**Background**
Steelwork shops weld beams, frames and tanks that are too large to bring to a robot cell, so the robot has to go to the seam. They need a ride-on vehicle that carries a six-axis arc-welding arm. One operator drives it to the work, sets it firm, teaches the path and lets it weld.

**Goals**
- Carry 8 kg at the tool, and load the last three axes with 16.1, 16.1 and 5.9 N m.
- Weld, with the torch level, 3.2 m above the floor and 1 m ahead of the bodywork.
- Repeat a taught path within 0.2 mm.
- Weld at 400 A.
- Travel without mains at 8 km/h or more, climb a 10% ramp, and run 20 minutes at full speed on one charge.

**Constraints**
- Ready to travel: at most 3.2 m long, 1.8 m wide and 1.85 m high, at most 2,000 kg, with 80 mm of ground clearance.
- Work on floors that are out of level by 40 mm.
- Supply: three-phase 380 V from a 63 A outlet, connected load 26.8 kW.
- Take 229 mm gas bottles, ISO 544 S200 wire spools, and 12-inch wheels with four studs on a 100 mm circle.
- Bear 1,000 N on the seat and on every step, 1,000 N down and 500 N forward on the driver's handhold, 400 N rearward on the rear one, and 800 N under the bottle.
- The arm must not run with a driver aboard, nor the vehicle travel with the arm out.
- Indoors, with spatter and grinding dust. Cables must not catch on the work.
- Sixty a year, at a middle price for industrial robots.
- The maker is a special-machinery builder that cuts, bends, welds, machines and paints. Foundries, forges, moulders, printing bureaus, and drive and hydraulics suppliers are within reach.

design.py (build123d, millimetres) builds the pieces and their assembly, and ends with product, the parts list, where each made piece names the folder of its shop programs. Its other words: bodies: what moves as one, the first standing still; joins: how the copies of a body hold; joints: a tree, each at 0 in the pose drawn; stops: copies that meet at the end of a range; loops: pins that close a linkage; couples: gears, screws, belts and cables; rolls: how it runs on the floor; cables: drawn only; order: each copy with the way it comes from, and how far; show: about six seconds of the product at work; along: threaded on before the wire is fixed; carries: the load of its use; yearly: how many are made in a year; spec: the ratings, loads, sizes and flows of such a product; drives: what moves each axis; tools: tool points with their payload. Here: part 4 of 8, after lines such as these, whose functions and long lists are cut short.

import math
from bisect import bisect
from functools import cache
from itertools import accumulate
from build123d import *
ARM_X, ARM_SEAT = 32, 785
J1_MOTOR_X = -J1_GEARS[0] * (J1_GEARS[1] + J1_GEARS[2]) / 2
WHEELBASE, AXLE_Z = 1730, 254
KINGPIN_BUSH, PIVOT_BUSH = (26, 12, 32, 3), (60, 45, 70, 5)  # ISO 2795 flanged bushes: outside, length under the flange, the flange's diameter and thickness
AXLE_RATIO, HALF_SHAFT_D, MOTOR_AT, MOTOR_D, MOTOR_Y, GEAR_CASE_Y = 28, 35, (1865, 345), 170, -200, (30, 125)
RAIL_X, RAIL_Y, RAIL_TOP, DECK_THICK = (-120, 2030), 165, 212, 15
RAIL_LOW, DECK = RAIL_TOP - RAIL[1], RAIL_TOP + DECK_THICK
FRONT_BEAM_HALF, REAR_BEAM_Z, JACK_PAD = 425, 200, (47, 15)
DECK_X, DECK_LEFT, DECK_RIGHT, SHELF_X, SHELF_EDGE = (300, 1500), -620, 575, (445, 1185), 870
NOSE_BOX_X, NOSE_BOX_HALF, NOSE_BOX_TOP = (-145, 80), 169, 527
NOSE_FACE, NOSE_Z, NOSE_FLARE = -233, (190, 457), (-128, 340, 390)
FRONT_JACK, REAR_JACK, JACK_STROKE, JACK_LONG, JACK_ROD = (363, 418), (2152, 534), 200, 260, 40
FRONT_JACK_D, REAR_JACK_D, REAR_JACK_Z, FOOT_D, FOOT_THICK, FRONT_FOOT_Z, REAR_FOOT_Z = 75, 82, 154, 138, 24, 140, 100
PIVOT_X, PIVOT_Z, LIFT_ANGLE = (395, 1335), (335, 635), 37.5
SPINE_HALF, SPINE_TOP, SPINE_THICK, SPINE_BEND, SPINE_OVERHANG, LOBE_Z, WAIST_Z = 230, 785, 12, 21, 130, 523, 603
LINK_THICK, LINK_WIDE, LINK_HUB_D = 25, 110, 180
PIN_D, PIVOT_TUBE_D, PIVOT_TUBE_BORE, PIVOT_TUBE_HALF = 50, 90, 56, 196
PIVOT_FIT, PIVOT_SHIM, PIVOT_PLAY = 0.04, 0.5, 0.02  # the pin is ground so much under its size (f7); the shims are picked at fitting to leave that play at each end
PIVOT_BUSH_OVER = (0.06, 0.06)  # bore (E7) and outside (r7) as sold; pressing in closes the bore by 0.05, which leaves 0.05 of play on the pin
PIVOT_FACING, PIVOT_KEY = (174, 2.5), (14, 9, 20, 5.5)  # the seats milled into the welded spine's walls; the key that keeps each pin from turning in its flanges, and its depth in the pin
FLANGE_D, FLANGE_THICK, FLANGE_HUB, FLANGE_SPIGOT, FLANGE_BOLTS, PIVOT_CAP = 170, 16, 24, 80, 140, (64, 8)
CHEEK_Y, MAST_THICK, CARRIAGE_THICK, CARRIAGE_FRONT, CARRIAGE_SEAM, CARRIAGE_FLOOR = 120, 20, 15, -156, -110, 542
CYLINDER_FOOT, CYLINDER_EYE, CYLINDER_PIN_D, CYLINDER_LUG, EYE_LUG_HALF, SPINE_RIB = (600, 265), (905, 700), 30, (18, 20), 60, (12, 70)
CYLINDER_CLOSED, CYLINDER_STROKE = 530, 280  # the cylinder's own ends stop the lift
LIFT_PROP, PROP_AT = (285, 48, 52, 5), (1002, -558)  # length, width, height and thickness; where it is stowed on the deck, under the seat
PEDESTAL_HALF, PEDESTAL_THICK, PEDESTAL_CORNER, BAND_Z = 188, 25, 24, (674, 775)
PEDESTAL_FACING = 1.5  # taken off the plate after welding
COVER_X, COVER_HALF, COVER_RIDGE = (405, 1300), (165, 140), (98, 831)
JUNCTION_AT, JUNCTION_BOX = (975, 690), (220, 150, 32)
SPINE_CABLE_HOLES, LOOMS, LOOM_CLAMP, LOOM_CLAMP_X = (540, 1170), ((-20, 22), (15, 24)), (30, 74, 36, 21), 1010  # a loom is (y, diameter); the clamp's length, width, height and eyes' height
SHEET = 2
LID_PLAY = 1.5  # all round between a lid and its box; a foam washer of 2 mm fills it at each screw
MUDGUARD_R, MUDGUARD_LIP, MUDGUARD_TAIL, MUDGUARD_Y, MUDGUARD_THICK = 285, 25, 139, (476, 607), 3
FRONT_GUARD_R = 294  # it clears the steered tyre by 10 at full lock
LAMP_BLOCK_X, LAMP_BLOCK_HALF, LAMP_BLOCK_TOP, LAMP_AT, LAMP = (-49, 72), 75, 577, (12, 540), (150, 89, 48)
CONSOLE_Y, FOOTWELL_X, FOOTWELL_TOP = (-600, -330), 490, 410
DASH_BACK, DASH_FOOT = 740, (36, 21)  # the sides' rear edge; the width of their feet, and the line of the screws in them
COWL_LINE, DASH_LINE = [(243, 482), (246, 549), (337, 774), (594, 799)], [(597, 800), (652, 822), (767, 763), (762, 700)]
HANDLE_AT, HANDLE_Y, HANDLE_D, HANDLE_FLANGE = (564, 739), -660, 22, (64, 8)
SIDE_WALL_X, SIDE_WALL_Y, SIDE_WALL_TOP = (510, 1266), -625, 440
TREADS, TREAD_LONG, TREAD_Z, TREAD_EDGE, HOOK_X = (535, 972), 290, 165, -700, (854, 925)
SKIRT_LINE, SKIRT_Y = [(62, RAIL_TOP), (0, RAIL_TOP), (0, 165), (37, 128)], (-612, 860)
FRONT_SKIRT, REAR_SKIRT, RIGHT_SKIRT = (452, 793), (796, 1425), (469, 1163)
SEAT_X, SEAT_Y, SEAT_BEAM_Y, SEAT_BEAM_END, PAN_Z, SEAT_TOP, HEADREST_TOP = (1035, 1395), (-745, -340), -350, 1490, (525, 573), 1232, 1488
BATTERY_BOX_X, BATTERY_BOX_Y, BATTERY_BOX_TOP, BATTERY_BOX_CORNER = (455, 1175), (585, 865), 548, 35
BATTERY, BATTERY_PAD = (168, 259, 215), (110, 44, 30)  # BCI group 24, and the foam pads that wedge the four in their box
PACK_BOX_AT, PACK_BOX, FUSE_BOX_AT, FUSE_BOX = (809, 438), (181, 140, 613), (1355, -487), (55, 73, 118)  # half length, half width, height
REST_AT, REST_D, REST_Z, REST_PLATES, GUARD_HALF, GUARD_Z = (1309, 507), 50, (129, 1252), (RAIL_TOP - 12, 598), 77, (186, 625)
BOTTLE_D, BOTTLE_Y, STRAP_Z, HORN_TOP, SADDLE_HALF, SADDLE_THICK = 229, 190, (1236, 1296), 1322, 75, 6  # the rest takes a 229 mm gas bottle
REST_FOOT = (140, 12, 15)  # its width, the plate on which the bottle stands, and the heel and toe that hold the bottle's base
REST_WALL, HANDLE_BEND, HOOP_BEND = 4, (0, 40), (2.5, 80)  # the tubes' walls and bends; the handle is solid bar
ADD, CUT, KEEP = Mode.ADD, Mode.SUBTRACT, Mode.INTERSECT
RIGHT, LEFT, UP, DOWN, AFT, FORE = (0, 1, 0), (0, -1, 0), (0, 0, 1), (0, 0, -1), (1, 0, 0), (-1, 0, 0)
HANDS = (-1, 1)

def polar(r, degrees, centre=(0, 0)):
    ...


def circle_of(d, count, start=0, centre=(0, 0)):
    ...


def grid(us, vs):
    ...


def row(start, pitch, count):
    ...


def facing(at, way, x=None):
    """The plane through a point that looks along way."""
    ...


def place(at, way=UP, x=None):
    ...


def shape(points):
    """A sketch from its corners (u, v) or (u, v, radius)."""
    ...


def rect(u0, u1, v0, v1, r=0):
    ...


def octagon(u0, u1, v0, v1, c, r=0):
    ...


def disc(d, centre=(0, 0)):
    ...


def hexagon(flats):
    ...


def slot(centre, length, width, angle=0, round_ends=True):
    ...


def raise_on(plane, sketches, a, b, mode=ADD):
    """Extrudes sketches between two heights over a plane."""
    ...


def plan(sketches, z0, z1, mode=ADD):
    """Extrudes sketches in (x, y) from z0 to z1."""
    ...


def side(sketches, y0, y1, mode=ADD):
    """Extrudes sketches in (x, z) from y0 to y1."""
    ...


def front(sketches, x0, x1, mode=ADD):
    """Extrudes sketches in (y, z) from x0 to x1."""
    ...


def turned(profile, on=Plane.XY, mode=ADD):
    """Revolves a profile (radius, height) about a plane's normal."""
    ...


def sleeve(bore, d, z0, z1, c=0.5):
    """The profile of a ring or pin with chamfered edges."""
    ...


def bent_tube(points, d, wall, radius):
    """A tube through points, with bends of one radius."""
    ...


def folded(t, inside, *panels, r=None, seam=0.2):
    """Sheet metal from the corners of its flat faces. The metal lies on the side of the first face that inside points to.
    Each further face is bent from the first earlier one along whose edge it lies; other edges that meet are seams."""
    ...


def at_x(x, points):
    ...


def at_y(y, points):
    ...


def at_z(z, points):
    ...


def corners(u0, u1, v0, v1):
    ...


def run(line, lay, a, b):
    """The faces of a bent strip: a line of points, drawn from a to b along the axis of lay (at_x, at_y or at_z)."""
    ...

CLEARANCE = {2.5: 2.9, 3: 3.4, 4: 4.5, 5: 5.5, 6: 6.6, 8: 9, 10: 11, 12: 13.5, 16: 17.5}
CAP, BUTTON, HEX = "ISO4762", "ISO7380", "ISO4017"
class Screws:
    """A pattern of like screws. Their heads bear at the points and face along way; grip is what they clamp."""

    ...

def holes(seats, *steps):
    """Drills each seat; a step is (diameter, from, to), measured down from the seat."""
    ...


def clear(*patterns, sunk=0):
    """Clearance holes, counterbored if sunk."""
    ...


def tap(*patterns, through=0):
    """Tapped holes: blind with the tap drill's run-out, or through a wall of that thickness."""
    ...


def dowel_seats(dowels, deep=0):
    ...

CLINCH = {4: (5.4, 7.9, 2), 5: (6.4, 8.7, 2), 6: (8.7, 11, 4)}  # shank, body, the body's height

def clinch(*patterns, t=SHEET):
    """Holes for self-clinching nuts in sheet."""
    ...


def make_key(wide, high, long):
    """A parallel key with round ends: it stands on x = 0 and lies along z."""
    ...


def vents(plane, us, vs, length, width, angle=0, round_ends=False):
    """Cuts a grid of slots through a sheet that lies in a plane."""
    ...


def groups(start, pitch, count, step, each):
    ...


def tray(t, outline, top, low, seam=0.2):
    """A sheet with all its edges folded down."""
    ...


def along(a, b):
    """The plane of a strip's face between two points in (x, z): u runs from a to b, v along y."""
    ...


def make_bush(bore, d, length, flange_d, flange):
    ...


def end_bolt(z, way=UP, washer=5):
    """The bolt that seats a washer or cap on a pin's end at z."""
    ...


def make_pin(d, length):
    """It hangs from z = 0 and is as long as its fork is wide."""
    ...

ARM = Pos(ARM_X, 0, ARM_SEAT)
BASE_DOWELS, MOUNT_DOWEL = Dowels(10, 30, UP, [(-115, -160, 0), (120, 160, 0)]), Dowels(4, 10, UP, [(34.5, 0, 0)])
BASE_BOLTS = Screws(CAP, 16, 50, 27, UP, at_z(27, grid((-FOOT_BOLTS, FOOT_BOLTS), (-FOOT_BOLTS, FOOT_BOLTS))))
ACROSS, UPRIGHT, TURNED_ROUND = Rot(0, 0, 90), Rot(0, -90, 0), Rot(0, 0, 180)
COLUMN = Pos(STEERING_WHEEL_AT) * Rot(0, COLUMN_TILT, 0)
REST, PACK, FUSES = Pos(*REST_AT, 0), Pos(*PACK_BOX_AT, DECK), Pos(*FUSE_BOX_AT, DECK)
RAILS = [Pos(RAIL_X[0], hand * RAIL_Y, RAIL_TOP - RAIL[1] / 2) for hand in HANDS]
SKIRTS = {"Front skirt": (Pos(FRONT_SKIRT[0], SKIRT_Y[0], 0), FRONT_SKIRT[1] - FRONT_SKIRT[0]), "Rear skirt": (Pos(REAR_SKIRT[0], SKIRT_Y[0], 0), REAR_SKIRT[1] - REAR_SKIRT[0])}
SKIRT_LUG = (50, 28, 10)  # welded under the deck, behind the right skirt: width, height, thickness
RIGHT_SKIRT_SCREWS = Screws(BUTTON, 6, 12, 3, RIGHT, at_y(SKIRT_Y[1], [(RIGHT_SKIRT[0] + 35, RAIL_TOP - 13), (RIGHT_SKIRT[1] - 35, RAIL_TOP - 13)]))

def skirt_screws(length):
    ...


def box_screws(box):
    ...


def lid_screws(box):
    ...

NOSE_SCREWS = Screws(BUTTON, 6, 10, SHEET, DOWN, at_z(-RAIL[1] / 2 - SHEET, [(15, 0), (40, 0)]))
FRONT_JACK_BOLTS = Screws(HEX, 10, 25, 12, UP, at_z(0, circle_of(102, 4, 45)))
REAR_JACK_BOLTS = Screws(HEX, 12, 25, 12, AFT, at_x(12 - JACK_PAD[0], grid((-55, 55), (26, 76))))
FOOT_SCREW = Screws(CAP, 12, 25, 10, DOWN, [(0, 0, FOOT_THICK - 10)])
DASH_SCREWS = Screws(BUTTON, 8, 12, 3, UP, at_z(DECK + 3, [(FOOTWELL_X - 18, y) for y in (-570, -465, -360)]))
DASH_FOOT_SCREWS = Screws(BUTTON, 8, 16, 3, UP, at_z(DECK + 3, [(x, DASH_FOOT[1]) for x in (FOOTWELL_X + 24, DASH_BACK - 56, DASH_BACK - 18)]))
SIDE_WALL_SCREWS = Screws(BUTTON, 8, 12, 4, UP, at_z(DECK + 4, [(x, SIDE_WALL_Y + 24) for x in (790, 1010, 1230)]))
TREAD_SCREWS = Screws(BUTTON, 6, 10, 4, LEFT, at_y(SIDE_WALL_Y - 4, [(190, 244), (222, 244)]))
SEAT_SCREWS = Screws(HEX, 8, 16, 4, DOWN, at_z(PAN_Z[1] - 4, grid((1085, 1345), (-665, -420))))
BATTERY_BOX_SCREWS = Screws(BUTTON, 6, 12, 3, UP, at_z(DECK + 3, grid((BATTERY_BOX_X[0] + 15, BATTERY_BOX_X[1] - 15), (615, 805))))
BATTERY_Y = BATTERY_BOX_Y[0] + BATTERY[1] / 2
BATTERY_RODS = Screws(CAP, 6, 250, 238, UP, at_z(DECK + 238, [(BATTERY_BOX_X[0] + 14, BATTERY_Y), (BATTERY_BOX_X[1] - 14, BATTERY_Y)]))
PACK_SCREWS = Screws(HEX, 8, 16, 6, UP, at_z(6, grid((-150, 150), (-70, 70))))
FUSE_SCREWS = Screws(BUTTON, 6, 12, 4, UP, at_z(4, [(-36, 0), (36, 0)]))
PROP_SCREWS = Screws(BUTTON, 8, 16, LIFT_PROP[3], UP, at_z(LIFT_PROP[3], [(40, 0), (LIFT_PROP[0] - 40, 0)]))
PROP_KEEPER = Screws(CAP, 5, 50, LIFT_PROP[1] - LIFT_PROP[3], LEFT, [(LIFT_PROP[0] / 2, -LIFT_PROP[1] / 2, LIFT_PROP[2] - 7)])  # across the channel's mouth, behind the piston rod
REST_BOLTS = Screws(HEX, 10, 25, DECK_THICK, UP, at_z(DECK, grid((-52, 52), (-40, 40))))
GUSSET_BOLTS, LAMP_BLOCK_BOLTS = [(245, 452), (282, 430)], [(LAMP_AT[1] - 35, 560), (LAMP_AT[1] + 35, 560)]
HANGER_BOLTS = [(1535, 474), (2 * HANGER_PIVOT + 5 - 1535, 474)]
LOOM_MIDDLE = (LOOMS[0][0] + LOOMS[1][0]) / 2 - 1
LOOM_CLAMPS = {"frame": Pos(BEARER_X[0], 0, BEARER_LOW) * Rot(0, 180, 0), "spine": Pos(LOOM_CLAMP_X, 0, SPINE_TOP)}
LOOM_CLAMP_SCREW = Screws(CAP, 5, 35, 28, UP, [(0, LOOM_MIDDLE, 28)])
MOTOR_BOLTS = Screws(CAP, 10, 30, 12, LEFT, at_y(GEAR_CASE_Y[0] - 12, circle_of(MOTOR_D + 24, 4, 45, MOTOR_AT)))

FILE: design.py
@cache
def make_axle_input():
    with BuildPart() as part:
        side(disc(36, MOTOR_AT), GEAR_CASE_Y[0] + 1, GEAR_CASE_Y[1] - 15.1)
        side(disc(162, MOTOR_AT), GEAR_CASE_Y[0] + 30, GEAR_CASE_Y[1] - 30)
        side(Pos(*MOTOR_AT) * hexagon(20.1), GEAR_CASE_Y[0], GEAR_CASE_Y[0] + 30, CUT)
    return part.part


@cache
def make_traction_stator():
    face = GEAR_CASE_Y[0]
    with BuildPart() as part:
        side(disc(MOTOR_D, MOTOR_AT), MOTOR_Y, face)
        side(disc(MOTOR_D + 48, MOTOR_AT), face - 12, face)
        side(disc(130, MOTOR_AT), MOTOR_Y - 50, MOTOR_Y)
        plan(rect(MOTOR_AT[0] - 35, MOTOR_AT[0] + 35, -150, -60, 6), MOTOR_AT[1] + 70, MOTOR_AT[1] + MOTOR_D / 2 + 20)
        side(disc(101, MOTOR_AT), MOTOR_Y + 39.8, face - 39.8, CUT)
        side(disc(25.1, MOTOR_AT), MOTOR_Y - 30, face, CUT)
        clear(MOTOR_BOLTS)
    return part.part


@cache
def make_traction_rotor():
    face = GEAR_CASE_Y[0]
    with BuildPart() as part:
        side(disc(25, MOTOR_AT), MOTOR_Y - 28, face)
        side(disc(100, MOTOR_AT), MOTOR_Y + 40, face - 40)
        side(Pos(*MOTOR_AT) * hexagon(20), face, face + 28)
    return part.part


# ================================================================ Jacks
def jack_barrel(d):
    turned([(0, 0), (d / 2, 0), (d / 2, JACK_LONG, 5), (0, JACK_LONG)])
    plan(disc(63), JACK_LONG - 36 - JACK_STROKE, JACK_LONG - 12, CUT)


@cache
def make_front_jack_barrel():
    with BuildPart() as part:
        jack_barrel(FRONT_JACK_D)
        plan(disc(125), -12, 0)
        plan(disc(JACK_ROD + 0.1), -12, 30, CUT)
        clear(FRONT_JACK_BOLTS)
    return part.part


@cache
def make_rear_jack_barrel():
    x = -JACK_PAD[0]
    with BuildPart() as part:
        jack_barrel(REAR_JACK_D)
        front(rect(-70, 70, 8, 94, 5), x, x + 12)
        plan(disc(JACK_ROD + 0.1), 0, 30, CUT)
        clear(REAR_JACK_BOLTS)
    return part.part


JACK_TAILS = {"Front": DECK + 12 - FRONT_FOOT_Z, "Rear": REAR_JACK_Z - REAR_FOOT_Z}


@cache
def make_jack_rod(end):
    with BuildPart() as part:
        plan(disc(62.9), JACK_LONG - 36, JACK_LONG - 12)
        plan(disc(JACK_ROD), FOOT_THICK - JACK_TAILS[end], JACK_LONG - 36)
        tap(FOOT_SCREW.moved(Pos(0, 0, -JACK_TAILS[end])))
    return part.part


@cache
def make_jack_foot():
    with BuildPart() as part:
        turned([(10, 0), (FOOT_D / 2 - 1, 0), (FOOT_D / 2, 1), (FOOT_D / 2, 10), (28, FOOT_THICK), (CLEARANCE[12] / 2, FOOT_THICK), (CLEARANCE[12] / 2, FOOT_THICK - 10), (10, FOOT_THICK - 10)])
    return part.part


# ================================================================ Lift
PIVOT_BOLTS = Screws(HEX, 12, 30, FLANGE_THICK, UP, at_z(FLANGE_THICK, circle_of(FLANGE_BOLTS, 4, 45)))
PIVOT_Y = SPINE_HALF - PIVOT_FACING[1]
PIN_HALF = PIVOT_Y + FLANGE_HUB
PIVOT_KEY_AT = Pos((PIN_D - PIVOT_FIT) / 2 - PIVOT_KEY[3], 0, PIN_HALF - 4 - PIVOT_KEY[2] / 2)
PIVOT_KEYWAY = PIVOT_KEY_AT.position.X + PIVOT_KEY[1] + 0.3
COVER_SCREWS = Screws(BUTTON, 6, 12, SHEET, UP, at_z(SPINE_TOP + SHEET, grid(row(COVER_X[0] + 20, (COVER_X[1] - COVER_X[0] - 40) / 2, 3), [hand * (COVER_HALF[0] - 11) for hand in HANDS])))
JUNCTION_SCREWS = Screws(CAP, 6, 40, JUNCTION_BOX[2], UP, at_z(JUNCTION_BOX[2], grid(*((22 - v / 2, v / 2 - 22) for v in JUNCTION_BOX[:2]))))
PEDESTAL_LOW = ARM_SEAT + PEDESTAL_FACING - PEDESTAL_THICK
BAND_REACH, BAND_CORNER = PEDESTAL_HALF + SHEET, PEDESTAL_HALF - PEDESTAL_CORNER / 2 + SHEET / math.sqrt(2)
BAND_SCREW = Screws(BUTTON, 5, 12, SHEET, LEFT, [(0, -BAND_REACH, BAND_Z[1] - 8)])
BAND_CORNER_SCREWS = [Screws(BUTTON, 5, 12, SHEET, (hand, -1, 0), [(hand * BAND_CORNER, -BAND_CORNER, BAND_Z[1] - 8)]) for hand in HANDS]
BAND_SIDES, BAND_FRONT = [Pos(ARM_X, 0, 0) * Rot(0, 0, a) for a in (0, 180)], Pos(ARM_X, 0, 0) * Rot(0, 0, -90)
SERVICE_BOX = (25, 85, 48, 56)  # its ends, half width and height
SERVICE_SCREWS = Screws(BUTTON, 6, 16, 6, DOWN, at_z(CARRIAGE_FLOOR, grid([sum(SERVICE_BOX[:2]) / 2], (-34, 34))))
J1_HATCH = (ARM_X + J1_MOTOR_X - 60, ARM_X + J1_MOTOR_X + 72, 62)  # with the lift up, the J1 motor comes out downward through pedestal and floor


def spine_side(x, z, hand):
    return place((x, hand * SPINE_HALF, z), (0, hand, 0))


def pivot_seat(x, z, hand):
    return place((x, hand * PIVOT_Y, z), (0, hand, 0))


@cache
def spine_channel(bore):
    (x0, x1), (p0, p1) = (PIVOT_X[0] - SPINE_OVERHANG, PIVOT_X[1] + SPINE_OVERHANG), PIVOT_X
    wall = [(x0, SPINE_TOP), (x0, LOBE_Z, 90), (p0 + 60, LOBE_Z, 40), (p0 + 160, WAIST_Z, 30), (p1 - 160, WAIST_Z, 30), (p1 - 60, LOBE_Z, 40), (x1, LOBE_Z, 90), (x1, SPINE_TOP)]
    with BuildPart() as part:
        folded(SPINE_THICK, DOWN, at_z(SPINE_TOP, corners(x0, x1, -SPINE_HALF, SPINE_HALF)), at_y(-SPINE_HALF, wall), at_y(SPINE_HALF, wall), r=SPINE_BEND)
        side([disc(50, CYLINDER_EYE), *(disc(bore, (x, PIVOT_Z[1])) for x in PIVOT_X)], -SPINE_HALF, SPINE_HALF, CUT)
        plan([rect(x - 75, x + 75, -70, 70, 30) for x in SPINE_CABLE_HOLES], SPINE_TOP - SPINE_THICK, SPINE_TOP, CUT)
        tap(PIVOT_BOLTS.moved(*(spine_side(x, PIVOT_Z[1], hand) for x, hand in grid(PIVOT_X, HANDS))), JUNCTION_SCREWS.moved(*(spine_side(*JUNCTION_AT, hand) for hand in HANDS)), COVER_SCREWS,
            LOOM_CLAMP_SCREW.moved(LOOM_CLAMPS["spine"]), through=SPINE_THICK)
    return part.part


@cache
def make_spine():
    """Its four pivot seats are faced and bored in line after welding, so that the flanges stand square however the walls are bent."""
    with BuildPart() as part:
        add(spine_channel(FLANGE_SPIGOT))
        holes([Plane(pivot_seat(x, PIVOT_Z[1], hand)) for x, hand in grid(PIVOT_X, HANDS)], (PIVOT_FACING[0], -PIVOT_FACING[1] - 1, 0))
    return part.part


@cache
def make_cylinder_eye_lug():
    (x, z), web, half = CYLINDER_EYE, SPINE_TOP - SPINE_THICK, EYE_LUG_HALF
    with BuildPart() as part:
        side(shape([(x - half, web), (x - half, z + 3, 5), (x - 24, z - 34, 25), (x + 24, z - 34, 25), (x + half, z + 3, 5), (x + half, web)]), 0, CYLINDER_LUG[1])
        side(disc(CYLINDER_PIN_D + 0.2, CYLINDER_EYE), 0, CYLINDER_LUG[1], CUT)
    return part.part


@cache
def make_spine_rib():
    """Two of them take the cylinder's push from its lugs out to the spine's walls."""
    half, web, (thick, deep) = SPINE_HALF - SPINE_THICK - 0.3, SPINE_TOP - SPINE_THICK, SPINE_RIB
    with BuildPart() as part:
        front(shape([(-half, web - deep), (half, web - deep), (half, web - SPINE_BEND), (half - SPINE_BEND, web), (SPINE_BEND - half, web), (-half, web - SPINE_BEND)]), 0, thick)
    return part.part


@cache
def make_loom_clamp():
    long, wide, high, eyes = LOOM_CLAMP
    with BuildPart() as part:
        plan(rect(-long / 2, long / 2, LOOM_MIDDLE - wide / 2, LOOM_MIDDLE + wide / 2, 3), 0, high)
        front([disc(d, (y, eyes)) for y, d in LOOMS], -long, long, CUT)
        clear(LOOM_CLAMP_SCREW, sunk=9)
    return part.part


@cache
def make_lower_link(bore=FLANGE_SPIGOT):
    z = PIVOT_Z[0]
    with BuildPart() as part:
        side([rect(*PIVOT_X, z - LINK_WIDE / 2, z + LINK_WIDE / 2), *(disc(LINK_HUB_D, (x, z)) for x in PIVOT_X)], 0, LINK_THICK)
        side([disc(bore, (x, z)) for x in PIVOT_X], 0, LINK_THICK, CUT)
        tap(PIVOT_BOLTS.moved(*(place((x, LINK_THICK, z), RIGHT) for x in PIVOT_X)), through=LINK_THICK)
    return part.part


@cache
def make_pivot_tube(seat=PIVOT_BUSH[0]):
    """The bushes' seats are bored in line after welding."""
    deep, mouth, r, half = PIVOT_BUSH[1], PIVOT_BUSH[0] / 2 + 1, PIVOT_TUBE_D / 2, PIVOT_TUBE_HALF
    end = [(PIVOT_TUBE_BORE / 2, half - deep - 2), (seat / 2, half - deep - 2), (seat / 2, half - mouth + seat / 2), (mouth, half), (r - 1, half), (r, half - 1)]
    with BuildPart() as part:
        turned([*end, *((u, -v) for u, v in end[::-1])])
    return part.part


@cache
def make_pivot_bush():
    seat, deep, flange_d, flange = PIVOT_BUSH
    return make_bush(PIN_D + PIVOT_BUSH_OVER[0], seat + PIVOT_BUSH_OVER[1], deep, flange_d, flange)


@cache
def make_pivot_pin():
    with BuildPart() as part:
        turned(sleeve(0, PIN_D - PIVOT_FIT, -PIN_HALF, PIN_HALF, 1.5))
        tap(end_bolt(PIN_HALF, UP, PIVOT_CAP[1]), end_bolt(-PIN_HALF, DOWN, PIVOT_CAP[1]))
        add(PIVOT_KEY_AT * make_key(*PIVOT_KEY[:3]), mode=CUT)
    return part.part


@cache
def make_pivot_flange():
    inner, spigot, r = PIVOT_TUBE_HALF + PIVOT_BUSH[3] + PIVOT_PLAY + PIVOT_SHIM - PIVOT_Y, FLANGE_SPIGOT / 2 - 0.05, PIN_D / 2
    with BuildPart() as part:
        turned([(r + 1, inner), (spigot - 1, inner), (spigot, inner + 1), (spigot, 0), (FLANGE_D / 2, 0), (FLANGE_D / 2, FLANGE_THICK - 2), (FLANGE_D / 2 - 2, FLANGE_THICK), (48, FLANGE_THICK), (45, FLANGE_HUB), (r, FLANGE_HUB), (r, inner + 1)])
        plan(rect(0, PIVOT_KEYWAY, -PIVOT_KEY[0] / 2, PIVOT_KEY[0] / 2), inner, FLANGE_HUB, CUT)
        clear(PIVOT_BOLTS)
    return part.part


@cache
def make_pivot_cap():
    with BuildPart() as part:
        plan(disc(PIVOT_CAP[0]), 0, PIVOT_CAP[1])
        plan(disc(CLEARANCE[12]), 0, PIVOT_CAP[1], CUT)
    return part.part


@cache
def make_carriage_side():
    x, (low, high) = PIVOT_X[0], PIVOT_Z
    with BuildPart() as part:
        side(shape([(CARRIAGE_SEAM, PEDESTAL_LOW), (CARRIAGE_SEAM, CARRIAGE_FLOOR), (100, CARRIAGE_FLOOR, 20), (x - 22, low - 70, 55), (x + 70, low - 70, 66), (x + 70, high + 60, 60), (x + 5, PEDESTAL_LOW, 20)]), 0, CARRIAGE_THICK)
        side([disc(50, (0, BAND_Z[0] + 3)), *(disc(PIVOT_TUBE_D + 0.4, (x, z)) for z in PIVOT_Z)], 0, CARRIAGE_THICK, CUT)
    return part.part


@cache
def make_carriage_front():
    half = CHEEK_Y + CARRIAGE_THICK
    with BuildPart() as part:
        face, *legs = (run([(CARRIAGE_SEAM, -half), (CARRIAGE_FRONT, -half), (CARRIAGE_FRONT, half), (CARRIAGE_SEAM, half)], at_z, CARRIAGE_FLOOR, PEDESTAL_LOW)[k] for k in (1, 0, 2))
        folded(6, AFT, face, *legs, r=10)
    return part.part


@cache
def make_carriage_floor():
    with BuildPart() as part:
        plan(rect(CARRIAGE_FRONT + 6, 95, -CHEEK_Y, CHEEK_Y, 5), CARRIAGE_FLOOR, CARRIAGE_FLOOR + 6)
        plan(rect(*J1_HATCH[:2], -J1_HATCH[2], J1_HATCH[2], 12), CARRIAGE_FLOOR, CARRIAGE_FLOOR + 6, CUT)
        clear(SERVICE_SCREWS)
    return part.part


@cache
def pedestal_blank(top):
    with BuildPart() as part:
        plan(octagon(ARM_X - PEDESTAL_HALF, ARM_X + PEDESTAL_HALF, -PEDESTAL_HALF, PEDESTAL_HALF, PEDESTAL_CORNER, 5), PEDESTAL_LOW, top)
        plan(rect(J1_HATCH[0], ARM_X + 130, -75, 75, 25), PEDESTAL_LOW, top, CUT)
    return part.part


@cache
def make_pedestal_plate():
    """Its top is faced after welding, so that the arm's cast foot bears on all four pads."""
    with BuildPart() as part:
        add(pedestal_blank(ARM_SEAT))
        dowel_seats(BASE_DOWELS.moved(ARM), PEDESTAL_THICK + 1)
        tap(BASE_BOLTS.moved(ARM), through=PEDESTAL_THICK)
        tap(BAND_SCREW.moved(*BAND_SIDES, BAND_FRONT), *(s.moved(*BAND_SIDES) for s in BAND_CORNER_SCREWS))
    return part.part


BAND_FLAT = 2 * BAND_CORNER - BAND_REACH
BAND_VENTS = groups(-151, 44, 7, 9.5, 4)


@cache
def make_band_side():
    with BuildPart() as part:
        face, *ends = (run([(1 - BAND_REACH, -BAND_FLAT - 1), (-BAND_FLAT, -BAND_REACH), (BAND_FLAT, -BAND_REACH), (BAND_REACH - 1, -BAND_FLAT - 1)], at_z, *BAND_Z)[k] for k in (1, 0, 2))
        folded(SHEET, RIGHT, face, *ends)
        vents(Plane.XZ.offset(BAND_REACH), BAND_VENTS, [BAND_Z[0] + 50], 50, 4, 90)
        clear(BAND_SCREW, *BAND_CORNER_SCREWS)
    return part.part


@cache
def make_band_front():
    with BuildPart() as part:
        side(rect(1 - BAND_FLAT, BAND_FLAT - 1, *BAND_Z), -BAND_REACH, -PEDESTAL_HALF)
        vents(Plane.XZ.offset(BAND_REACH), BAND_VENTS, [BAND_Z[0] + 50], 50, 4, 90)
        clear(BAND_SCREW)
    return part.part


@cache
def make_service_box():
    """The arm's welding lead, gas hose and feeder lead plug in on top, the interconnect at the rear."""
    (x0, x1, half, high), low = SERVICE_BOX, CARRIAGE_FLOOR + 6
    with BuildPart() as part:
        plan(rect(x0, x1, -half, half, 6), low, low + high)
        tap(SERVICE_SCREWS)
    return part.part


@cache
def make_spine_cover():
    (edge, foot), (ridge, top) = COVER_HALF, COVER_RIDGE
    line = [(-edge, SPINE_TOP + SHEET), (-foot, SPINE_TOP + SHEET), (-ridge, top), (ridge, top), (foot, SPINE_TOP + SHEET), (edge, SPINE_TOP + SHEET)]
    with BuildPart() as part:
        folded(SHEET, DOWN, *(run(line, at_x, *COVER_X)[k] for k in (2, 1, 3, 0, 4)))
        for hand in HANDS:
            slope = facing((0, hand * (foot + ridge) / 2, (SPINE_TOP + SHEET + top) / 2), (0, hand * (top - SPINE_TOP - SHEET), foot - ridge), AFT)
            vents(slope, row(COVER_X[0] + 39.5, 68, 13), row(-15, 10, 4), 50, 4)
        clear(COVER_SCREWS)
    return part.part


@cache
def make_junction_box():
    w, h, deep = JUNCTION_BOX
    with BuildPart() as part:
        plan(rect(-w / 2, w / 2, -h / 2, h / 2, 8), 0, deep)
        chamfer(part.faces().sort_by(Axis.Z)[-1].edges(), 2)
        plan(octagon(3 - w / 2, w / 2 - 3, 3 - h / 2, h / 2 - 3, 50), 0, deep - 3, CUT)
        clear(JUNCTION_SCREWS)
    return part.part


CYLINDER_PORTS = (66, 108 + CYLINDER_STROKE)
CYLINDER_SPAN = math.dist(CYLINDER_FOOT, CYLINDER_EYE)
CYLINDER = Plane((CYLINDER_FOOT[0], 0, CYLINDER_FOOT[1]), x_dir=RIGHT, z_dir=(CYLINDER_EYE[0] - CYLINDER_FOOT[0], 0, CYLINDER_EYE[1] - CYLINDER_FOOT[1])).location


def cylinder_eye(z, way):
    front([disc(60, (0, z)), rect(-24, 24, *sorted((z, z + 35 * way)))], -17.5, 17.5)
    front(disc(CYLINDER_PIN_D + 0.1, (0, z)), -17.5, 17.5, CUT)


@cache
def make_cylinder_barrel():
    """Hydraulic cylinder 63/35 along z from its rear pin, with two G3/8 ports."""
    gland = CYLINDER_CLOSED - 46
    with BuildPart() as part:
        turned(sleeve(0, 75, 34, gland, 2))
        cylinder_eye(0, 1)
        side([disc(25, (0, z)) for z in CYLINDER_PORTS], -47.5, -30)
        plan(disc(63), 62, 112 + CYLINDER_STROKE, CUT)
        plan(disc(35.1), 62, gland, CUT)
    return part.part


@cache
def make_cylinder_rod():
    with BuildPart() as part:
        plan(disc(62.9), 62, 112)
        plan(disc(35), 112, CYLINDER_CLOSED - 32)
        cylinder_eye(CYLINDER_CLOSED, -1)
    return part.part


CYLINDER_PIN_LONG = 2 * sum(CYLINDER_LUG)


@cache
def make_cylinder_pin():
    return make_pin(CYLINDER_PIN_D - 0.1, CYLINDER_PIN_LONG)


@cache
def make_lift_prop():
    """For service it goes round the bared piston rod, and its two legs stand between the barrel's end and the rod's eye. Its web is shorter, to clear the eye's lugs."""
    long, wide, high, t = LIFT_PROP
    with BuildPart() as part:
        folded(t, UP, at_z(0, corners(t, long - t, -wide / 2, wide / 2)), *(at_y(hand * wide / 2, corners(0, long, 0, high)) for hand in HANDS))
        clear(PROP_SCREWS, PROP_KEEPER)
        tap(PROP_KEEPER, through=t)
    return part.part


# ================================================================ Nose, mudguards and lamps
@cache
def make_nose_cover():
    x, half, (low, high), (flare_x, flare_y, flare_z), floor = NOSE_FACE, NOSE_BOX_HALF + SHEET, NOSE_Z, NOSE_FLARE, RAIL_LOW - SHEET
    brow, cheek = (NOSE_BOX_X[0] - 4, NOSE_BOX_TOP - 6), -60
    with BuildPart() as part:
        folded(SHEET, AFT, at_x(x, corners(-half, half, low, high)), *run([(x, high), brow], at_y, -half, half),
               [(x, -half, low), (x, half, low), (flare_x, flare_y, floor), (flare_x, -flare_y, floor)],
               *([(x, hand * half, low), (x, hand * half, high), (flare_x, hand * flare_y, flare_z), (flare_x, hand * flare_y, floor)] for hand in HANDS),
               *([(x, hand * half, high), (cheek, hand * half, high), (flare_x, hand * flare_y, flare_z)] for hand in HANDS),
               *(at_y(hand * half, [(x, high), brow, (cheek, brow[1]), (cheek, high)]) for hand in HANDS),
               at_z(floor, corners(flare_x, RAIL_X[0] + 52, -RAIL_Y - 25, RAIL_Y + 25)))
        for hand in HANDS:
            way = Vector(flare_x - x, hand * (flare_y - half), 0).normalized()
            flare = Plane((x, hand * half, 0), x_dir=way, z_dir=way.cross(Vector(UP)))
            for z, first, count in ((344, 1, 1), (328, 0.5, 2), (312, 0, 5), (296, 0, 5), (280, 0.5, 2), (264, 1, 1)):
                vents(flare, row(30 + 33 * first, 33, count), [z], 24, 4)
        clear(NOSE_SCREWS.moved(*RAILS))
    return part.part


def arch(inner, outer):
    """A mudguard's side view about its wheel: half a ring, and a tail that hangs at the rear."""
    tail = -MUDGUARD_TAIL
    return Face(Wire([Edge.make_three_point_arc((outer, 0), (0, outer), polar(outer, 179)), Edge.make_line(polar(outer, 179), polar(inner, 179)), Edge.make_three_point_arc(polar(inner, 179), (0, inner), (inner, 0)),
                      Edge.make_line((inner, 0), (inner, tail)), Edge.make_line((inner, tail), (outer, tail)), Edge.make_line((outer, tail), (outer, 0))]))


@cache
def make_mudguard(r=MUDGUARD_R):
    half = (MUDGUARD_Y[1] - MUDGUARD_Y[0]) / 2
    with BuildPart() as part:
        side(arch(r - MUDGUARD_THICK, r), -half, half)
        vents(Plane.YZ.offset(r - 1), (-27, 27), row(-118, 14, 8), 44, 7, 0, True)
    return part.part


def make_front_mudguard():
    return make_mudguard(FRONT_GUARD_R)


@cache
def make_mudguard_lip(r, ears=False):
    with BuildPart() as part:
        side(arch(r - MUDGUARD_LIP, r), 0, MUDGUARD_THICK)
        fillet(part.edges().filter_by(Axis.Y).filter_by(lambda e: e.center().Z < 10 and -r + 10 < e.center().X < r - 10 and abs(e.center().Z) > 1), 20)
        for x, z in HANGER_BOLTS * ears:
            side(disc(32, (x - WHEELBASE, z - AXLE_Z)), 0, MUDGUARD_THICK)
            side(disc(CLINCH[6][0], (x - WHEELBASE, z - AXLE_Z)), 0, MUDGUARD_THICK, CUT)
    return part.part


@cache
def make_front_lip():
    return make_mudguard_lip(FRONT_GUARD_R)


@cache
def make_rear_lip():
    return make_mudguard_lip(MUDGUARD_R, ears=True)


LAMP_SCREWS = Screws(BUTTON, 6, 12, 4, UP, at_z(4, [(42, -22), (42, 22)]))


@cache
def make_lamp_block():
    (x0, x1), half, top = LAMP_BLOCK_X, LAMP_BLOCK_HALF, LAMP_BLOCK_TOP
    on_guard = lambda x: AXLE_Z + math.sqrt(FRONT_GUARD_R ** 2 - (abs(x) - 4) ** 2)
    with BuildPart() as part:
        folded(4, DOWN, at_z(top, corners(x0, x1, -half, half)), *(at_x(x, corners(-half, half, on_guard(x), top)) for x in (x0, x1)), *(at_y(hand * half, corners(x0, x1, top - 34, top)) for hand in HANDS))
        front([disc(CLINCH[6][0], (y - LAMP_AT[1], z)) for y, z in LAMP_BLOCK_BOLTS], x0, x1, CUT)
        clinch(LAMP_SCREWS.moved(Pos(LAMP_AT[0], 0, top)), t=4)
    return part.part


@cache
def make_mudguard_stay():
    with BuildPart() as part:
        front(shape([(201, 459, 4), (416, 562, 120), (463, 576, 60), (611, 576, 4), (611, 545, 4), (470, 545, 40), (395, 490, 60), (281, 400, 4)]), 0, 6)
        front([slot((358, 497), 110, 32, 31), disc(11, (445, 552)), *(disc(CLEARANCE[8], p) for p in GUSSET_BOLTS), *(disc(CLEARANCE[6], p) for p in LAMP_BLOCK_BOLTS)], 0, 6, CUT)
    return part.part


LAMP_LOW = 29


@cache
def make_lamp_body():
    w, h, deep = LAMP
    with BuildPart() as part:
        plan(rect(-16, 56, -32, 32, 4), 0, 4)
        plan(rect(-12, 12, -12, 12, 3), 4, LAMP_LOW + 4)
        front(rect(-w / 2, w / 2, LAMP_LOW, LAMP_LOW + h, 6), -16, -6)
        front(rect(5 - w / 2, w / 2 - 5, LAMP_LOW + 4, LAMP_LOW + h - 4, 10), -6, deep - 20)
        plan([rect(8, deep, y - 2.5, y + 2.5) for y in row(-55, 11, 11)], LAMP_LOW + 6, LAMP_LOW + h, CUT)
        clear(LAMP_SCREWS)
    return part.part


@cache
def make_lamp_lens():
    w, h, _ = LAMP
    with BuildPart() as part:
        front(rect(2 - w / 2, w / 2 - 2, LAMP_LOW + 2, LAMP_LOW + h - 2, 5), -19, -16)
        for y, z in grid(row(-52.5, 35, 4), (-20, 20)):
            turned([(0, 0), (15, 0), (11, 3, 6), (0, 3)], facing((-19, y, LAMP_LOW + h / 2 + z), FORE))
    return part.part


# ================================================================ Driver's place
COWL_BOLTS = [(611, 783), (610, 682), (583, 620), (538, 530), (494, 440)]
COWL_SCREWS = [Screws(BUTTON, 6, 10, SHEET, (0, hand, 0), at_y(y + hand * SHEET, COWL_BOLTS)) for y, hand in zip(CONSOLE_Y, HANDS)]
DASH_EDGE = (DASH_LINE[0], (DASH_LINE[0][0], 688))
DASH_PANEL = place(((DASH_LINE[2][0] + DASH_LINE[3][0]) / 2, sum(CONSOLE_Y) / 2, (DASH_LINE[2][1] + DASH_LINE[3][1]) / 2), along(*DASH_LINE[2:]).z_dir, RIGHT) * Pos(0, -2, 0)
DASH_PANEL_SCREWS = Screws(BUTTON, 4, 8, 3, UP, at_z(3, [(-108, 0), (108, 0)]))
HANDLE_SCREWS = Screws(BUTTON, 8, 20, SHEET + HANDLE_FLANGE[1], LEFT, at_y(CONSOLE_Y[0] - SHEET - HANDLE_FLANGE[1], circle_of(46, 4, 38, HANDLE_AT)))
HANDLE_POINTS = [(HANDLE_AT[0], CONSOLE_Y[0] - SHEET - HANDLE_FLANGE[1], HANDLE_AT[1]), (HANDLE_AT[0], HANDLE_Y, HANDLE_AT[1]), (665, HANDLE_Y, 718), (725, HANDLE_Y, 746), (870, HANDLE_Y, 746)]


@cache
def make_dash_side():
    """Its foot is screwed to the deck from end to end, and takes a push on the grab handle."""
    with BuildPart() as part:
        toe = FOOTWELL_X + 6
        folded(3, RIGHT, at_y(0, [(toe, DECK), (DASH_BACK, DECK), (DASH_BACK, 435, 20), (*DASH_LINE[2], 6), (*DASH_LINE[1], 6), *DASH_EDGE, (480, 446), (FOOTWELL_X, FOOTWELL_TOP), (FOOTWELL_X, DECK + 20), (toe, DECK + 20)]),
               at_z(DECK, corners(toe, DASH_BACK, 0, DASH_FOOT[0])))
        clear(DASH_FOOT_SCREWS)
        side([*(disc(CLINCH[6][0], p) for p in COWL_BOLTS), *(disc(9, p) for p in ((672, 796), (743, 758), (736, 596)))], 0, 3, CUT)
    return part.part


@cache
def make_dash_top():
    with BuildPart() as part:
        folded(3, DOWN, *(run(DASH_LINE, at_y, CONSOLE_Y[0] + 3, CONSOLE_Y[1] - 3)[k] for k in (1, 0, 2)))
        face = along(*DASH_LINE[1:3])
        raise_on(face, disc(50, tuple(face.to_local_coords((COLUMN * Pos(0, 0, -90.5)).position))[:2]), -4, 4, CUT)
        raise_on(Plane(DASH_PANEL), rect(-95, 95, -14, 14, 3), -4, 1, CUT)
        clinch(DASH_PANEL_SCREWS.moved(DASH_PANEL), t=3)
    return part.part


@cache
def make_dash_panel():
    """Key, direction and lamp switches, hold-to-run levers for the four jacks and the lift between two guard rails, and a stop button."""
    with BuildPart() as part:
        plan(rect(-116, 116, -21, 21, 4), 0, 3)
        plan(rect(-94, 94, -13, 13, 3), -34, 0)
        plan([disc(22, (-80, 0)), disc(30, (82, 0))], 3, 14)
        plan([disc(6, (x, 0)) for x in row(-54, 17.5, 7)], 3, 20)
        plan([slot((-1.5, 15 * hand), 126, 5) for hand in HANDS], 3, 24)
        clear(DASH_PANEL_SCREWS)
    return part.part


@cache
def make_handle_plate():
    """With the dash's tie it takes the pull on the grab handle off the cowl's sheet."""
    x, z = HANDLE_AT
    with BuildPart() as part:
        side(shape([(x - 36, z - 34, 8), (DASH_EDGE[0][0], z - 44), (DASH_EDGE[0][0], z + 44), (x - 36, z + 34, 8)]), CONSOLE_Y[0], CONSOLE_Y[0] + 8)
        tap(HANDLE_SCREWS, through=8)
    return part.part


@cache
def make_dash_tie():
    (x, z), (y0, y1), edge = HANDLE_AT, CONSOLE_Y, DASH_EDGE[0][0]
    with BuildPart() as part:
        plan(shape([(x - 34, y0 + 8), (edge + 0.5, y0 + 8), (edge + 0.5, y0 + 3), (edge + 66, y0 + 3), (edge + 66, y1 - 3), (edge + 4, y1 - 3), (x - 34, y0 + 60, 20)]), z + 5, z + 9)
    return part.part

@cache
def make_footwell():
    y0, y1 = CONSOLE_Y[0] + 3, CONSOLE_Y[1] - 3
    with BuildPart() as part:
        folded(3, FORE, *run([(FOOTWELL_X + 3, FOOTWELL_TOP), (FOOTWELL_X + 3, DECK), (FOOTWELL_X - 30, DECK)], at_y, y0, y1))
        front(slot(((y0 + y1) / 2, 317), 215, 94), FOOTWELL_X, FOOTWELL_X + 3, CUT)
        clear(DASH_SCREWS)
    return part.part


@cache
def make_cowl():
    with BuildPart() as part:
        folded(SHEET, AFT, *(run(COWL_LINE, at_y, *CONSOLE_Y)[k] for k in (1, 0, 2)))
        vents(along(*COWL_LINE[1:3]), [95], [-400], 110, 60, 0, True)
    return part.part


@cache
def make_cowl_side():
    with BuildPart() as part:
        side(shape([COWL_LINE[0], (415, 478), (489, 405), (499, 412), (623, 672), (626, 802), (*COWL_LINE[2], 4), (*COWL_LINE[1], 4)]), 0, SHEET)
        vents(Plane((346, 0, 716), x_dir=(math.cos(math.radians(22)), 0, -math.sin(math.radians(22))), z_dir=LEFT), row(25, 59, 4), groups(-3, -48, 3, -10, 4), 49, 4)
        side([slot((465, 750), 76, 28, 4), *(disc(CLEARANCE[6], p) for p in COWL_BOLTS)], 0, SHEET, CUT)
        clear(HANDLE_SCREWS.seen_from(Pos(0, CONSOLE_Y[0] - SHEET, 0)))
    return part.part


@cache
def make_handle_flange():
    with BuildPart() as part:
        side(disc(HANDLE_FLANGE[0], HANDLE_AT), HANDLE_POINTS[0][1], CONSOLE_Y[0] - SHEET)
        clear(HANDLE_SCREWS)
    return part.part


@cache
def make_grab_handle():
    with BuildPart() as part:
        bent_tube(HANDLE_POINTS, HANDLE_D, *HANDLE_BEND)
    return part.part


@cache
def make_grip():
    with BuildPart() as part:
        turned([(HANDLE_D / 2, -130), (32, -130), (32, -125), (17, -123), (16, 6, 5), (0, 6), (0, 0), (HANDLE_D / 2, 0)])
    return part.part


@cache
def make_side_wall():
    (x0, x1), y = SIDE_WALL_X, SIDE_WALL_Y
    with BuildPart() as part:
        folded(4, RIGHT, at_y(y, corners(x0, x1, DECK, SIDE_WALL_TOP - 4)), at_z(SIDE_WALL_TOP - 4, corners(x0, x1, y - 28, y)), at_z(DECK, corners(750, x1, y, y + 40)))
        clear(SIDE_WALL_SCREWS)
        tap(TREAD_SCREWS.moved(*(Pos(x, 0, 0) for x in TREADS)), through=4)
    return part.part


TREAD_BACK, TREAD_DRAIN = 255, (130, 192)


@cache
def make_tread(front_one=False):
    """Its riser is slotted under the screws; the front one has a drain hole too."""
    first, last = (s.origin.X for s in TREAD_SCREWS.seats)
    with BuildPart() as part:
        folded(4, LEFT, *run([(SIDE_WALL_Y, TREAD_BACK), (SIDE_WALL_Y, TREAD_Z), (TREAD_EDGE, TREAD_Z)], at_x, 0, TREAD_LONG))
        side([rect(first - 13, last + 13, DECK - 4, DECK + 1), *[disc(20, TREAD_DRAIN)] * front_one], SIDE_WALL_Y - 4, SIDE_WALL_Y, CUT)
        clear(TREAD_SCREWS)
    return part.part


@cache
def make_tread_gusset():
    y, top, low = SIDE_WALL_Y, SIDE_WALL_TOP - 4, TREAD_Z + 4
    with BuildPart() as part:
        front(shape([(y, TREAD_BACK), (y, top - 6), (y - 6, top), (y - 20, top), (TREAD_EDGE + 18, low), (y - 10, low), (y - 4, low + 6), (y - 4, TREAD_BACK)]), 0, 4)
    return part.part


@cache
def make_hook_frame():
    (x0, x1), y = HOOK_X, SIDE_WALL_Y
    with BuildPart() as part:
        folded(3, RIGHT, *(run([(x0, y), (x0, y - 24), (x1, y - 24), (x1, y)], at_z, DECK + 10, SIDE_WALL_TOP - 14)[k] for k in (1, 0, 2)))
        side(rect(x0 + 16, x1 - 16, DECK + 26, SIDE_WALL_TOP - 30, 4), y - 25, y - 20, CUT)
    return part.part


@cache
def make_lead_hook():
    y = SIDE_WALL_Y
    with BuildPart() as part:
        front(shape([(y, 375), (y - 50, 372, 20), (y - 84, 300, 70), (y - 22, 135, 3), (y - 6, 135, 3), (y - 56, 298, 45), (y - 38, 345, 8), (y, 345)]), 0, 10)
    return part.part


@cache
def make_skirt(name):
    length = SKIRTS[name][1]
    with BuildPart() as part:
        folded(3, RIGHT, *(run(SKIRT_LINE, at_x, 0, length)[k] for k in (1, 0, 2)))
        clear(skirt_screws(length))
    return part.part


@cache
def make_front_skirt():
    return make_skirt("Front skirt")


@cache
def make_rear_skirt():
    return make_skirt("Rear skirt")


@cache
def make_right_skirt():
    line = [(SKIRT_Y[1] - y, min(z, RAIL_TOP - 1)) for y, z in SKIRT_LINE[1:]]
    with BuildPart() as part:
        folded(3, LEFT, *run(line, at_x, *RIGHT_SKIRT))
        clear(RIGHT_SKIRT_SCREWS)
    return part.part


@cache
def make_skirt_lug():
    (wide, high, thick), below = SKIRT_LUG, RAIL_TOP - RIGHT_SKIRT_SCREWS.seats[0].origin.Z
    with BuildPart() as part:
        side(shape([(-wide / 2, below), (-wide / 2, below - high, 6), (wide / 2, below - high, 6), (wide / 2, below)]), -thick, 0)
        side(disc(RIGHT_SKIRT_SCREWS.d), -thick, 0, CUT)
    return part.part


@cache
def make_skirt_end():
    with BuildPart() as part:
        front(shape([(195, RAIL_TOP - 1), (0, RAIL_TOP - 1, 6), (*SKIRT_LINE[2], 6), SKIRT_LINE[3], (195, SKIRT_LINE[3][1], 6)]), 0, 3)
    return part.part


@cache
def make_seat():
    (y0, y1), low = SEAT_Y, PAN_Z[1] + 14
    middle, half = (y0 + y1) / 2, (y1 - y0) / 2
    with BuildPart() as part:
        side(shape([(1024, low, 22), (1455, low, 30), (1512, SEAT_TOP, 20), (1440, SEAT_TOP + 6, 22), (1420, 1150, 80), (1392, 668, 75), (1024, 676, 40)]), y0, y1)
        fillet([e for f in part.faces().filter_by(Axis.Y) for e in f.edges()], 16)
        front(shape([(y0 - 1, low - 1), (y1 + 1, low - 1), (y1 + 1, 1150, 30), (y1 - 62, SEAT_TOP + 12), (y0 + 62, SEAT_TOP + 12), (y0 - 1, 1150, 30)]), 1000, 1530, KEEP)
        dish = [(1000, 677.5), (1393, 669, 75), (1421, 1150), (1395, 1175), (1000, 1175)]
        add(Solid.make_loft([Plane.XZ.offset(-middle - v * (half - 24)) * shape([(x + 18 * (1 - v * v) * (x > 1100), z - 18 * (1 - v * v) * (z < 700), *r) for x, z, *r in [(x - 3, z + 3, *r) for x, z, *r in dish]]).outer_wire() for v in (-1, -0.5, 0, 0.5, 1)]), mode=CUT)
        plan([rect(1060, 1370, y - 15, y + 15) for y in (-665, -420)], PAN_Z[1], low + 2)
        plan([disc(12, (1480, middle + v)) for v in (-62, 62)], SEAT_TOP - 20, 1320)
        with BuildPart():
            side(shape([(1440, 1298, 24), (1528, 1298, 24), (1548, HEADREST_TOP, 24), (1478, HEADREST_TOP, 30)]), middle - 92, middle + 92)
            fillet([e for f in faces().filter_by(Axis.Y) for e in f.edges()], 18)
        tap(SEAT_SCREWS)
    return part.part


# ================================================================ Boxes on the deck
def battery_box_outline(grow=0):
    (x0, x1), (y0, y1), c = BATTERY_BOX_X, BATTERY_BOX_Y, BATTERY_BOX_CORNER + 0.586 * grow
    x0, x1, y0, y1 = x0 - grow, x1 + grow, y0 - grow, y1 + grow
    return [(x0, y0), (x0, y1 - c), (x0 + c, y1), (x1 - c, y1), (x1, y1 - c), (x1, y0)]


BATTERY_MIDDLE = sum(BATTERY_BOX_X) / 2
BATTERY_PLACES = [Pos(x, BATTERY_Y, DECK + 3) for x in row(BATTERY_MIDDLE - 1.5 * BATTERY[0], BATTERY[0], 4)]
BATTERY_LID_SCREWS = [Screws(BUTTON, 5, 10, SHEET + LID_PLAY, (hand, 0, 0), [(x + hand * (SHEET + LID_PLAY), BATTERY_Y - 60, BATTERY_BOX_TOP - 20)]) for hand, x in zip(HANDS, BATTERY_BOX_X)]
LID_HANDLES = [Pos(BATTERY_MIDDLE + hand * 300, BATTERY_Y, BATTERY_BOX_TOP) for hand in HANDS]
LID_HANDLE_SCREWS = Screws(BUTTON, 5, 12, SHEET, DOWN, at_z(-SHEET, [(0, -50), (0, 50)]))
ISOLATOR = place((BATTERY_BOX_X[0], BATTERY_BOX_Y[1] - 85, 470), FORE)
ISOLATOR_SCREWS = Screws(BUTTON, 5, 10, 5, UP, at_z(5, [(-27, -27), (27, 27)]))
BATTERY_BOX_NUTS = [*BATTERY_LID_SCREWS, ISOLATOR_SCREWS.moved(ISOLATOR)]


@cache
def make_battery_box():
    with BuildPart() as part:
        folded(SHEET, LEFT, *(run(battery_box_outline(), at_z, DECK + 3, BATTERY_BOX_TOP - 5)[k] for k in (2, 1, 3, 0, 4)))
        vents(Plane.XZ.offset(-BATTERY_BOX_Y[1]), row(BATTERY_MIDDLE - 4 * 58, 58, 9), groups(282, 49, 3, 10, 4), 48, 4)
        clinch(*BATTERY_BOX_NUTS)
        raise_on(Plane(ISOLATOR), disc(40), -3, 1, CUT)
    return part.part


@cache
def make_battery_box_back():
    x0, x1 = BATTERY_BOX_X
    with BuildPart() as part:
        side(rect(x0, x1, DECK + 3, BATTERY_BOX_TOP - 5), BATTERY_BOX_Y[0] - SHEET, BATTERY_BOX_Y[0])
        cable_hole("Battery box edging")
    return part.part


@cache
def make_battery_box_floor():
    with BuildPart() as part:
        plan(shape([(x, y - SHEET * (y == BATTERY_BOX_Y[0])) for x, y in battery_box_outline()]), DECK, DECK + 3)
        clear(BATTERY_BOX_SCREWS, BATTERY_RODS)
    return part.part


@cache
def make_battery_lid():
    with BuildPart() as part:
        tray(SHEET, [(x, y - SHEET * (y < BATTERY_BOX_Y[0])) for x, y in battery_box_outline(SHEET + LID_PLAY)], BATTERY_BOX_TOP, BATTERY_BOX_TOP - 38, 2)
        clear(*BATTERY_LID_SCREWS, LID_HANDLE_SCREWS.moved(*LID_HANDLES))
    return part.part


@cache
def make_lid_handle():
    with BuildPart() as part:
        bent_tube([(0, -50, 0), (0, -50, 42), (0, 50, 42), (0, 50, 0)], 10, 0, 14)
        tap(LID_HANDLE_SCREWS)
    return part.part


@cache
def make_battery():
    w, deep, high = BATTERY
    with BuildPart() as part:
        plan(rect(-w / 2, w / 2, -deep / 2, deep / 2, 8), 0, high)
        chamfer(part.faces().sort_by(Axis.Z)[-1].edges(), 4)
        plan([disc(18, (hand * BATTERY_POSTS[0], BATTERY_POSTS[1])) for hand in HANDS], high, high + 18)
        tap(TERMINAL_BOLT)
    return part.part


@cache
def make_terminal_fuse():
    x, y, z = -BATTERY_POSTS[0], BATTERY_POSTS[1], BATTERY[2] + 18
    with BuildPart() as part:
        plan(rect(x - 11, x + 11, y - 11, y + 11, 2), z, z + 11)
        clear(TERMINAL_BOLT)
    return part.part


BATTERY_TOP = DECK + 3 + BATTERY[2]
BATTERY_PADS = [*(place((at.position.X, BATTERY_BOX_Y[1] - SHEET, DECK + 28), LEFT) for at in BATTERY_PLACES),
                *(place((x - hand * SHEET, BATTERY_Y - 45, DECK + 65), (-hand, 0, 0), UP) for x, hand in zip(BATTERY_BOX_X, HANDS))]


@cache
def make_battery_pad():
    w, h, thick = BATTERY_PAD
    with BuildPart() as part:
        plan(rect(-w / 2, w / 2, -h / 2, h / 2), 0, thick)
    return part.part


@cache
def make_battery_bar():
    line = [(BATTERY_Y + y, BATTERY_TOP + z) for y, z in ((-20, 18), (-20, 0), (20, 0), (20, 18))]
    with BuildPart() as part:
        folded(3, UP, *(run(line, at_x, BATTERY_BOX_X[0] + 4, BATTERY_BOX_X[1] - 4)[k] for k in (1, 0, 2)))
        clear(BATTERY_RODS)
    return part.part


@cache
def make_isolator():
    with BuildPart() as part:
        plan(rect(-34, 34, -34, 34, 6), 0, 5)
        turned(sleeve(0, 56, 5, 22, 2))
        plan(slot((0, 0), 56, 14), 22, 34)
        plan(disc(38), -20, 0)
        clear(ISOLATOR_SCREWS)
    return part.part


PACK_SLOT, VALVES, FUSE_POSTS, BATTERY_POSTS = (70, 36), row(32, 22, 6), (14, 10, 68), (50, -95)
TERMINAL_BOLT = Screws(HEX, 8, 20, 11, UP, [(-BATTERY_POSTS[0], BATTERY_POSTS[1], BATTERY[2] + 29)])


def box_wall(box):
    """Half of a box: two sides and a foot. The other half is the same, turned round."""
    a, b, high = box
    folded(SHEET, RIGHT, at_y(-b, corners(-a, a - SHEET, 0, high - 5)), at_x(-a, corners(-b, b, 0, high - 5)), at_z(0, corners(8 - a, a - 8, -b, 28 - b)))
    clear(box_screws(box))
    clinch(lid_screws(box))


def box_lid(box):
    a, b, high = (box[0] + SHEET + LID_PLAY, box[1] + SHEET + LID_PLAY, box[2])
    tray(SHEET, corners(-a, a, -b, b), high, high - 22)
    clear(lid_screws(box).moved(Pos(), TURNED_ROUND))


@cache
def make_pack_box_wall():
    with BuildPart() as part:
        box_wall(PACK_BOX)
        cable_hole("Pack box edging", PACK)
    return part.part


@cache
def make_pack_box_lid():
    with BuildPart() as part:
        box_lid(PACK_BOX)
    return part.part


@cache
def make_fuse_box_wall():
    with BuildPart() as part:
        box_wall(FUSE_BOX)
        cable_hole("Fuse box edging", FUSES)
        vents(Plane.XZ.offset(FUSE_BOX[1]), row(-36, 9, 9), [45], 50, 4, 90)
    return part.part


@cache
def make_fuse_box_lid():
    with BuildPart() as part:
        box_lid(FUSE_BOX)
    return part.part


@cache
def make_main_fuse():
    with BuildPart() as part:
        plan(rect(-45, 45, -14, 14, 4), 0, 4)
        plan(rect(-26, 26, -16, 40, 5), 4, 62)
        plan([disc(12, (hand * FUSE_POSTS[0], FUSE_POSTS[1])) for hand in HANDS], 62, 76)
        clear(FUSE_SCREWS)
    return part.part


@cache
def make_power_pack():
    with BuildPart() as part:
        plan(rect(-165, 165, -84, 84, 8), 0, 6)
        plan(rect(-130, 130, -80, 80, 16), 6, 230)
        plan(rect(-110, 20, -60, 60, 3), 230, 300)
        turned(sleeve(0, 126, 300, 520, 6), Plane((-45, 0, 0)))
        plan(rect(20, 156, -40, 20, 2), 240, 300)
        plan([disc(18, (x, -10)) for x in VALVES], 300, 330)
        plan(disc(40, (80, 52)), 230, 255)
        clear(PACK_SCREWS)
    return part.part


# ================================================================ Rest for the gas bottle
REST_EDGE = DECK_RIGHT + 3 - REST_AT[1]
GUARD_SCREWS = Screws(BUTTON, 6, 12, SHEET, RIGHT, at_y(REST_EDGE + SHEET, grid((-60, 60), [z + 6 for z in REST_PLATES])))


@cache
def make_rest_post():
    with BuildPart() as part:
        turned(sleeve(REST_D - 2 * REST_WALL, REST_D, *REST_Z, 0))
    return part.part


@cache
def make_rest_plate():
    with BuildPart() as part:
        plan(rect(SHEET + 0.2 - GUARD_HALF, GUARD_HALF - SHEET - 0.2, -60, REST_EDGE, 5), 0, 12)
        plan(disc(REST_D + 0.4), 0, 12, CUT)
        tap(REST_BOLTS.seen_from(Pos(0, 0, REST_PLATES[0])), through=12)
        tap(GUARD_SCREWS.seen_from(Pos(0, 0, REST_PLATES[0])))
    return part.part


FOOT_R, FOOT_END, SOCKET_R = REST_FOOT[0] / 2, BOTTLE_Y + BOTTLE_D / 2 + 20, BOTTLE_D / 2 + 2


@cache
def make_rest_foot():
    """A tongue that reaches out under the bottle"""
    low = -sum(REST_FOOT[1:])
    with BuildPart() as part:
        plan(shape([(-FOOT_R, -FOOT_R, FOOT_R - 1), (FOOT_R, -FOOT_R, FOOT_R - 1), (FOOT_R, FOOT_END, 20), (-FOOT_R, FOOT_END, 20)]), low, low + REST_FOOT[1])
    return part.part


def foot_block(y0, y1, r0, r1):
    """It stands 4 inside the foot's edge, for the weld, and is cut to the bottle's round."""
    half = FOOT_R - 4
    plan(shape([(-half, y0, r0), (half, y0, r0), (half, y1, r1), (-half, y1, r1)]) - disc(2 * SOCKET_R, (0, BOTTLE_Y)), -REST_FOOT[2], 0)


@cache
def make_foot_heel():
    with BuildPart() as part:
        foot_block(4 - FOOT_R, BOTTLE_Y - 40, FOOT_R - 5, 0)
    return part.part


@cache
def make_foot_toe():
    with BuildPart() as part:
        foot_block(BOTTLE_Y + 40, FOOT_END - 4, 0, 16)
    return part.part


@cache
def make_foot_lug():
    with BuildPart() as part:
        side(shape([(REST_D / 2, 0), (58, 0), (64, 46, 16), (REST_D / 2, 46)]), -3, 3)
        side(disc(14, (45, 25)), -3, 3, CUT)
    return part.part


@cache
def make_rest_guard():
    y = REST_EDGE + SHEET
    with BuildPart() as part:
        folded(SHEET, LEFT, at_y(y, corners(-GUARD_HALF, GUARD_HALF, *GUARD_Z)), *(at_x(hand * GUARD_HALF, corners(y - 90, y, DECK + 5, GUARD_Z[1])) for hand in HANDS))
        vents(Plane.XZ.offset(-y), (-55, -44, *row(-27.5, 11, 6), 44, 55), row(245, 79.5, 5), 50, 5, 90)
        clear(GUARD_SCREWS)
    return part.part


STRAP_R, HORN_X, HORN_Z = BOTTLE_D / 2 + 5, BOTTLE_D / 2 + 12, REST_Z[1] + 2 * SADDLE_THICK
SADDLE_BOLTS = Screws(HEX, 10, 25, 2 * SADDLE_THICK, UP, at_z(HORN_Z, [(hand * 60, 0) for hand in HANDS]))
RING_SCREWS = [Screws(BUTTON, 6, 12, 6, (-hand, 0, 0), [(hand * (HORN_X - 6), BOTTLE_Y, STRAP_Z[1] - 16)]) for hand in HANDS]
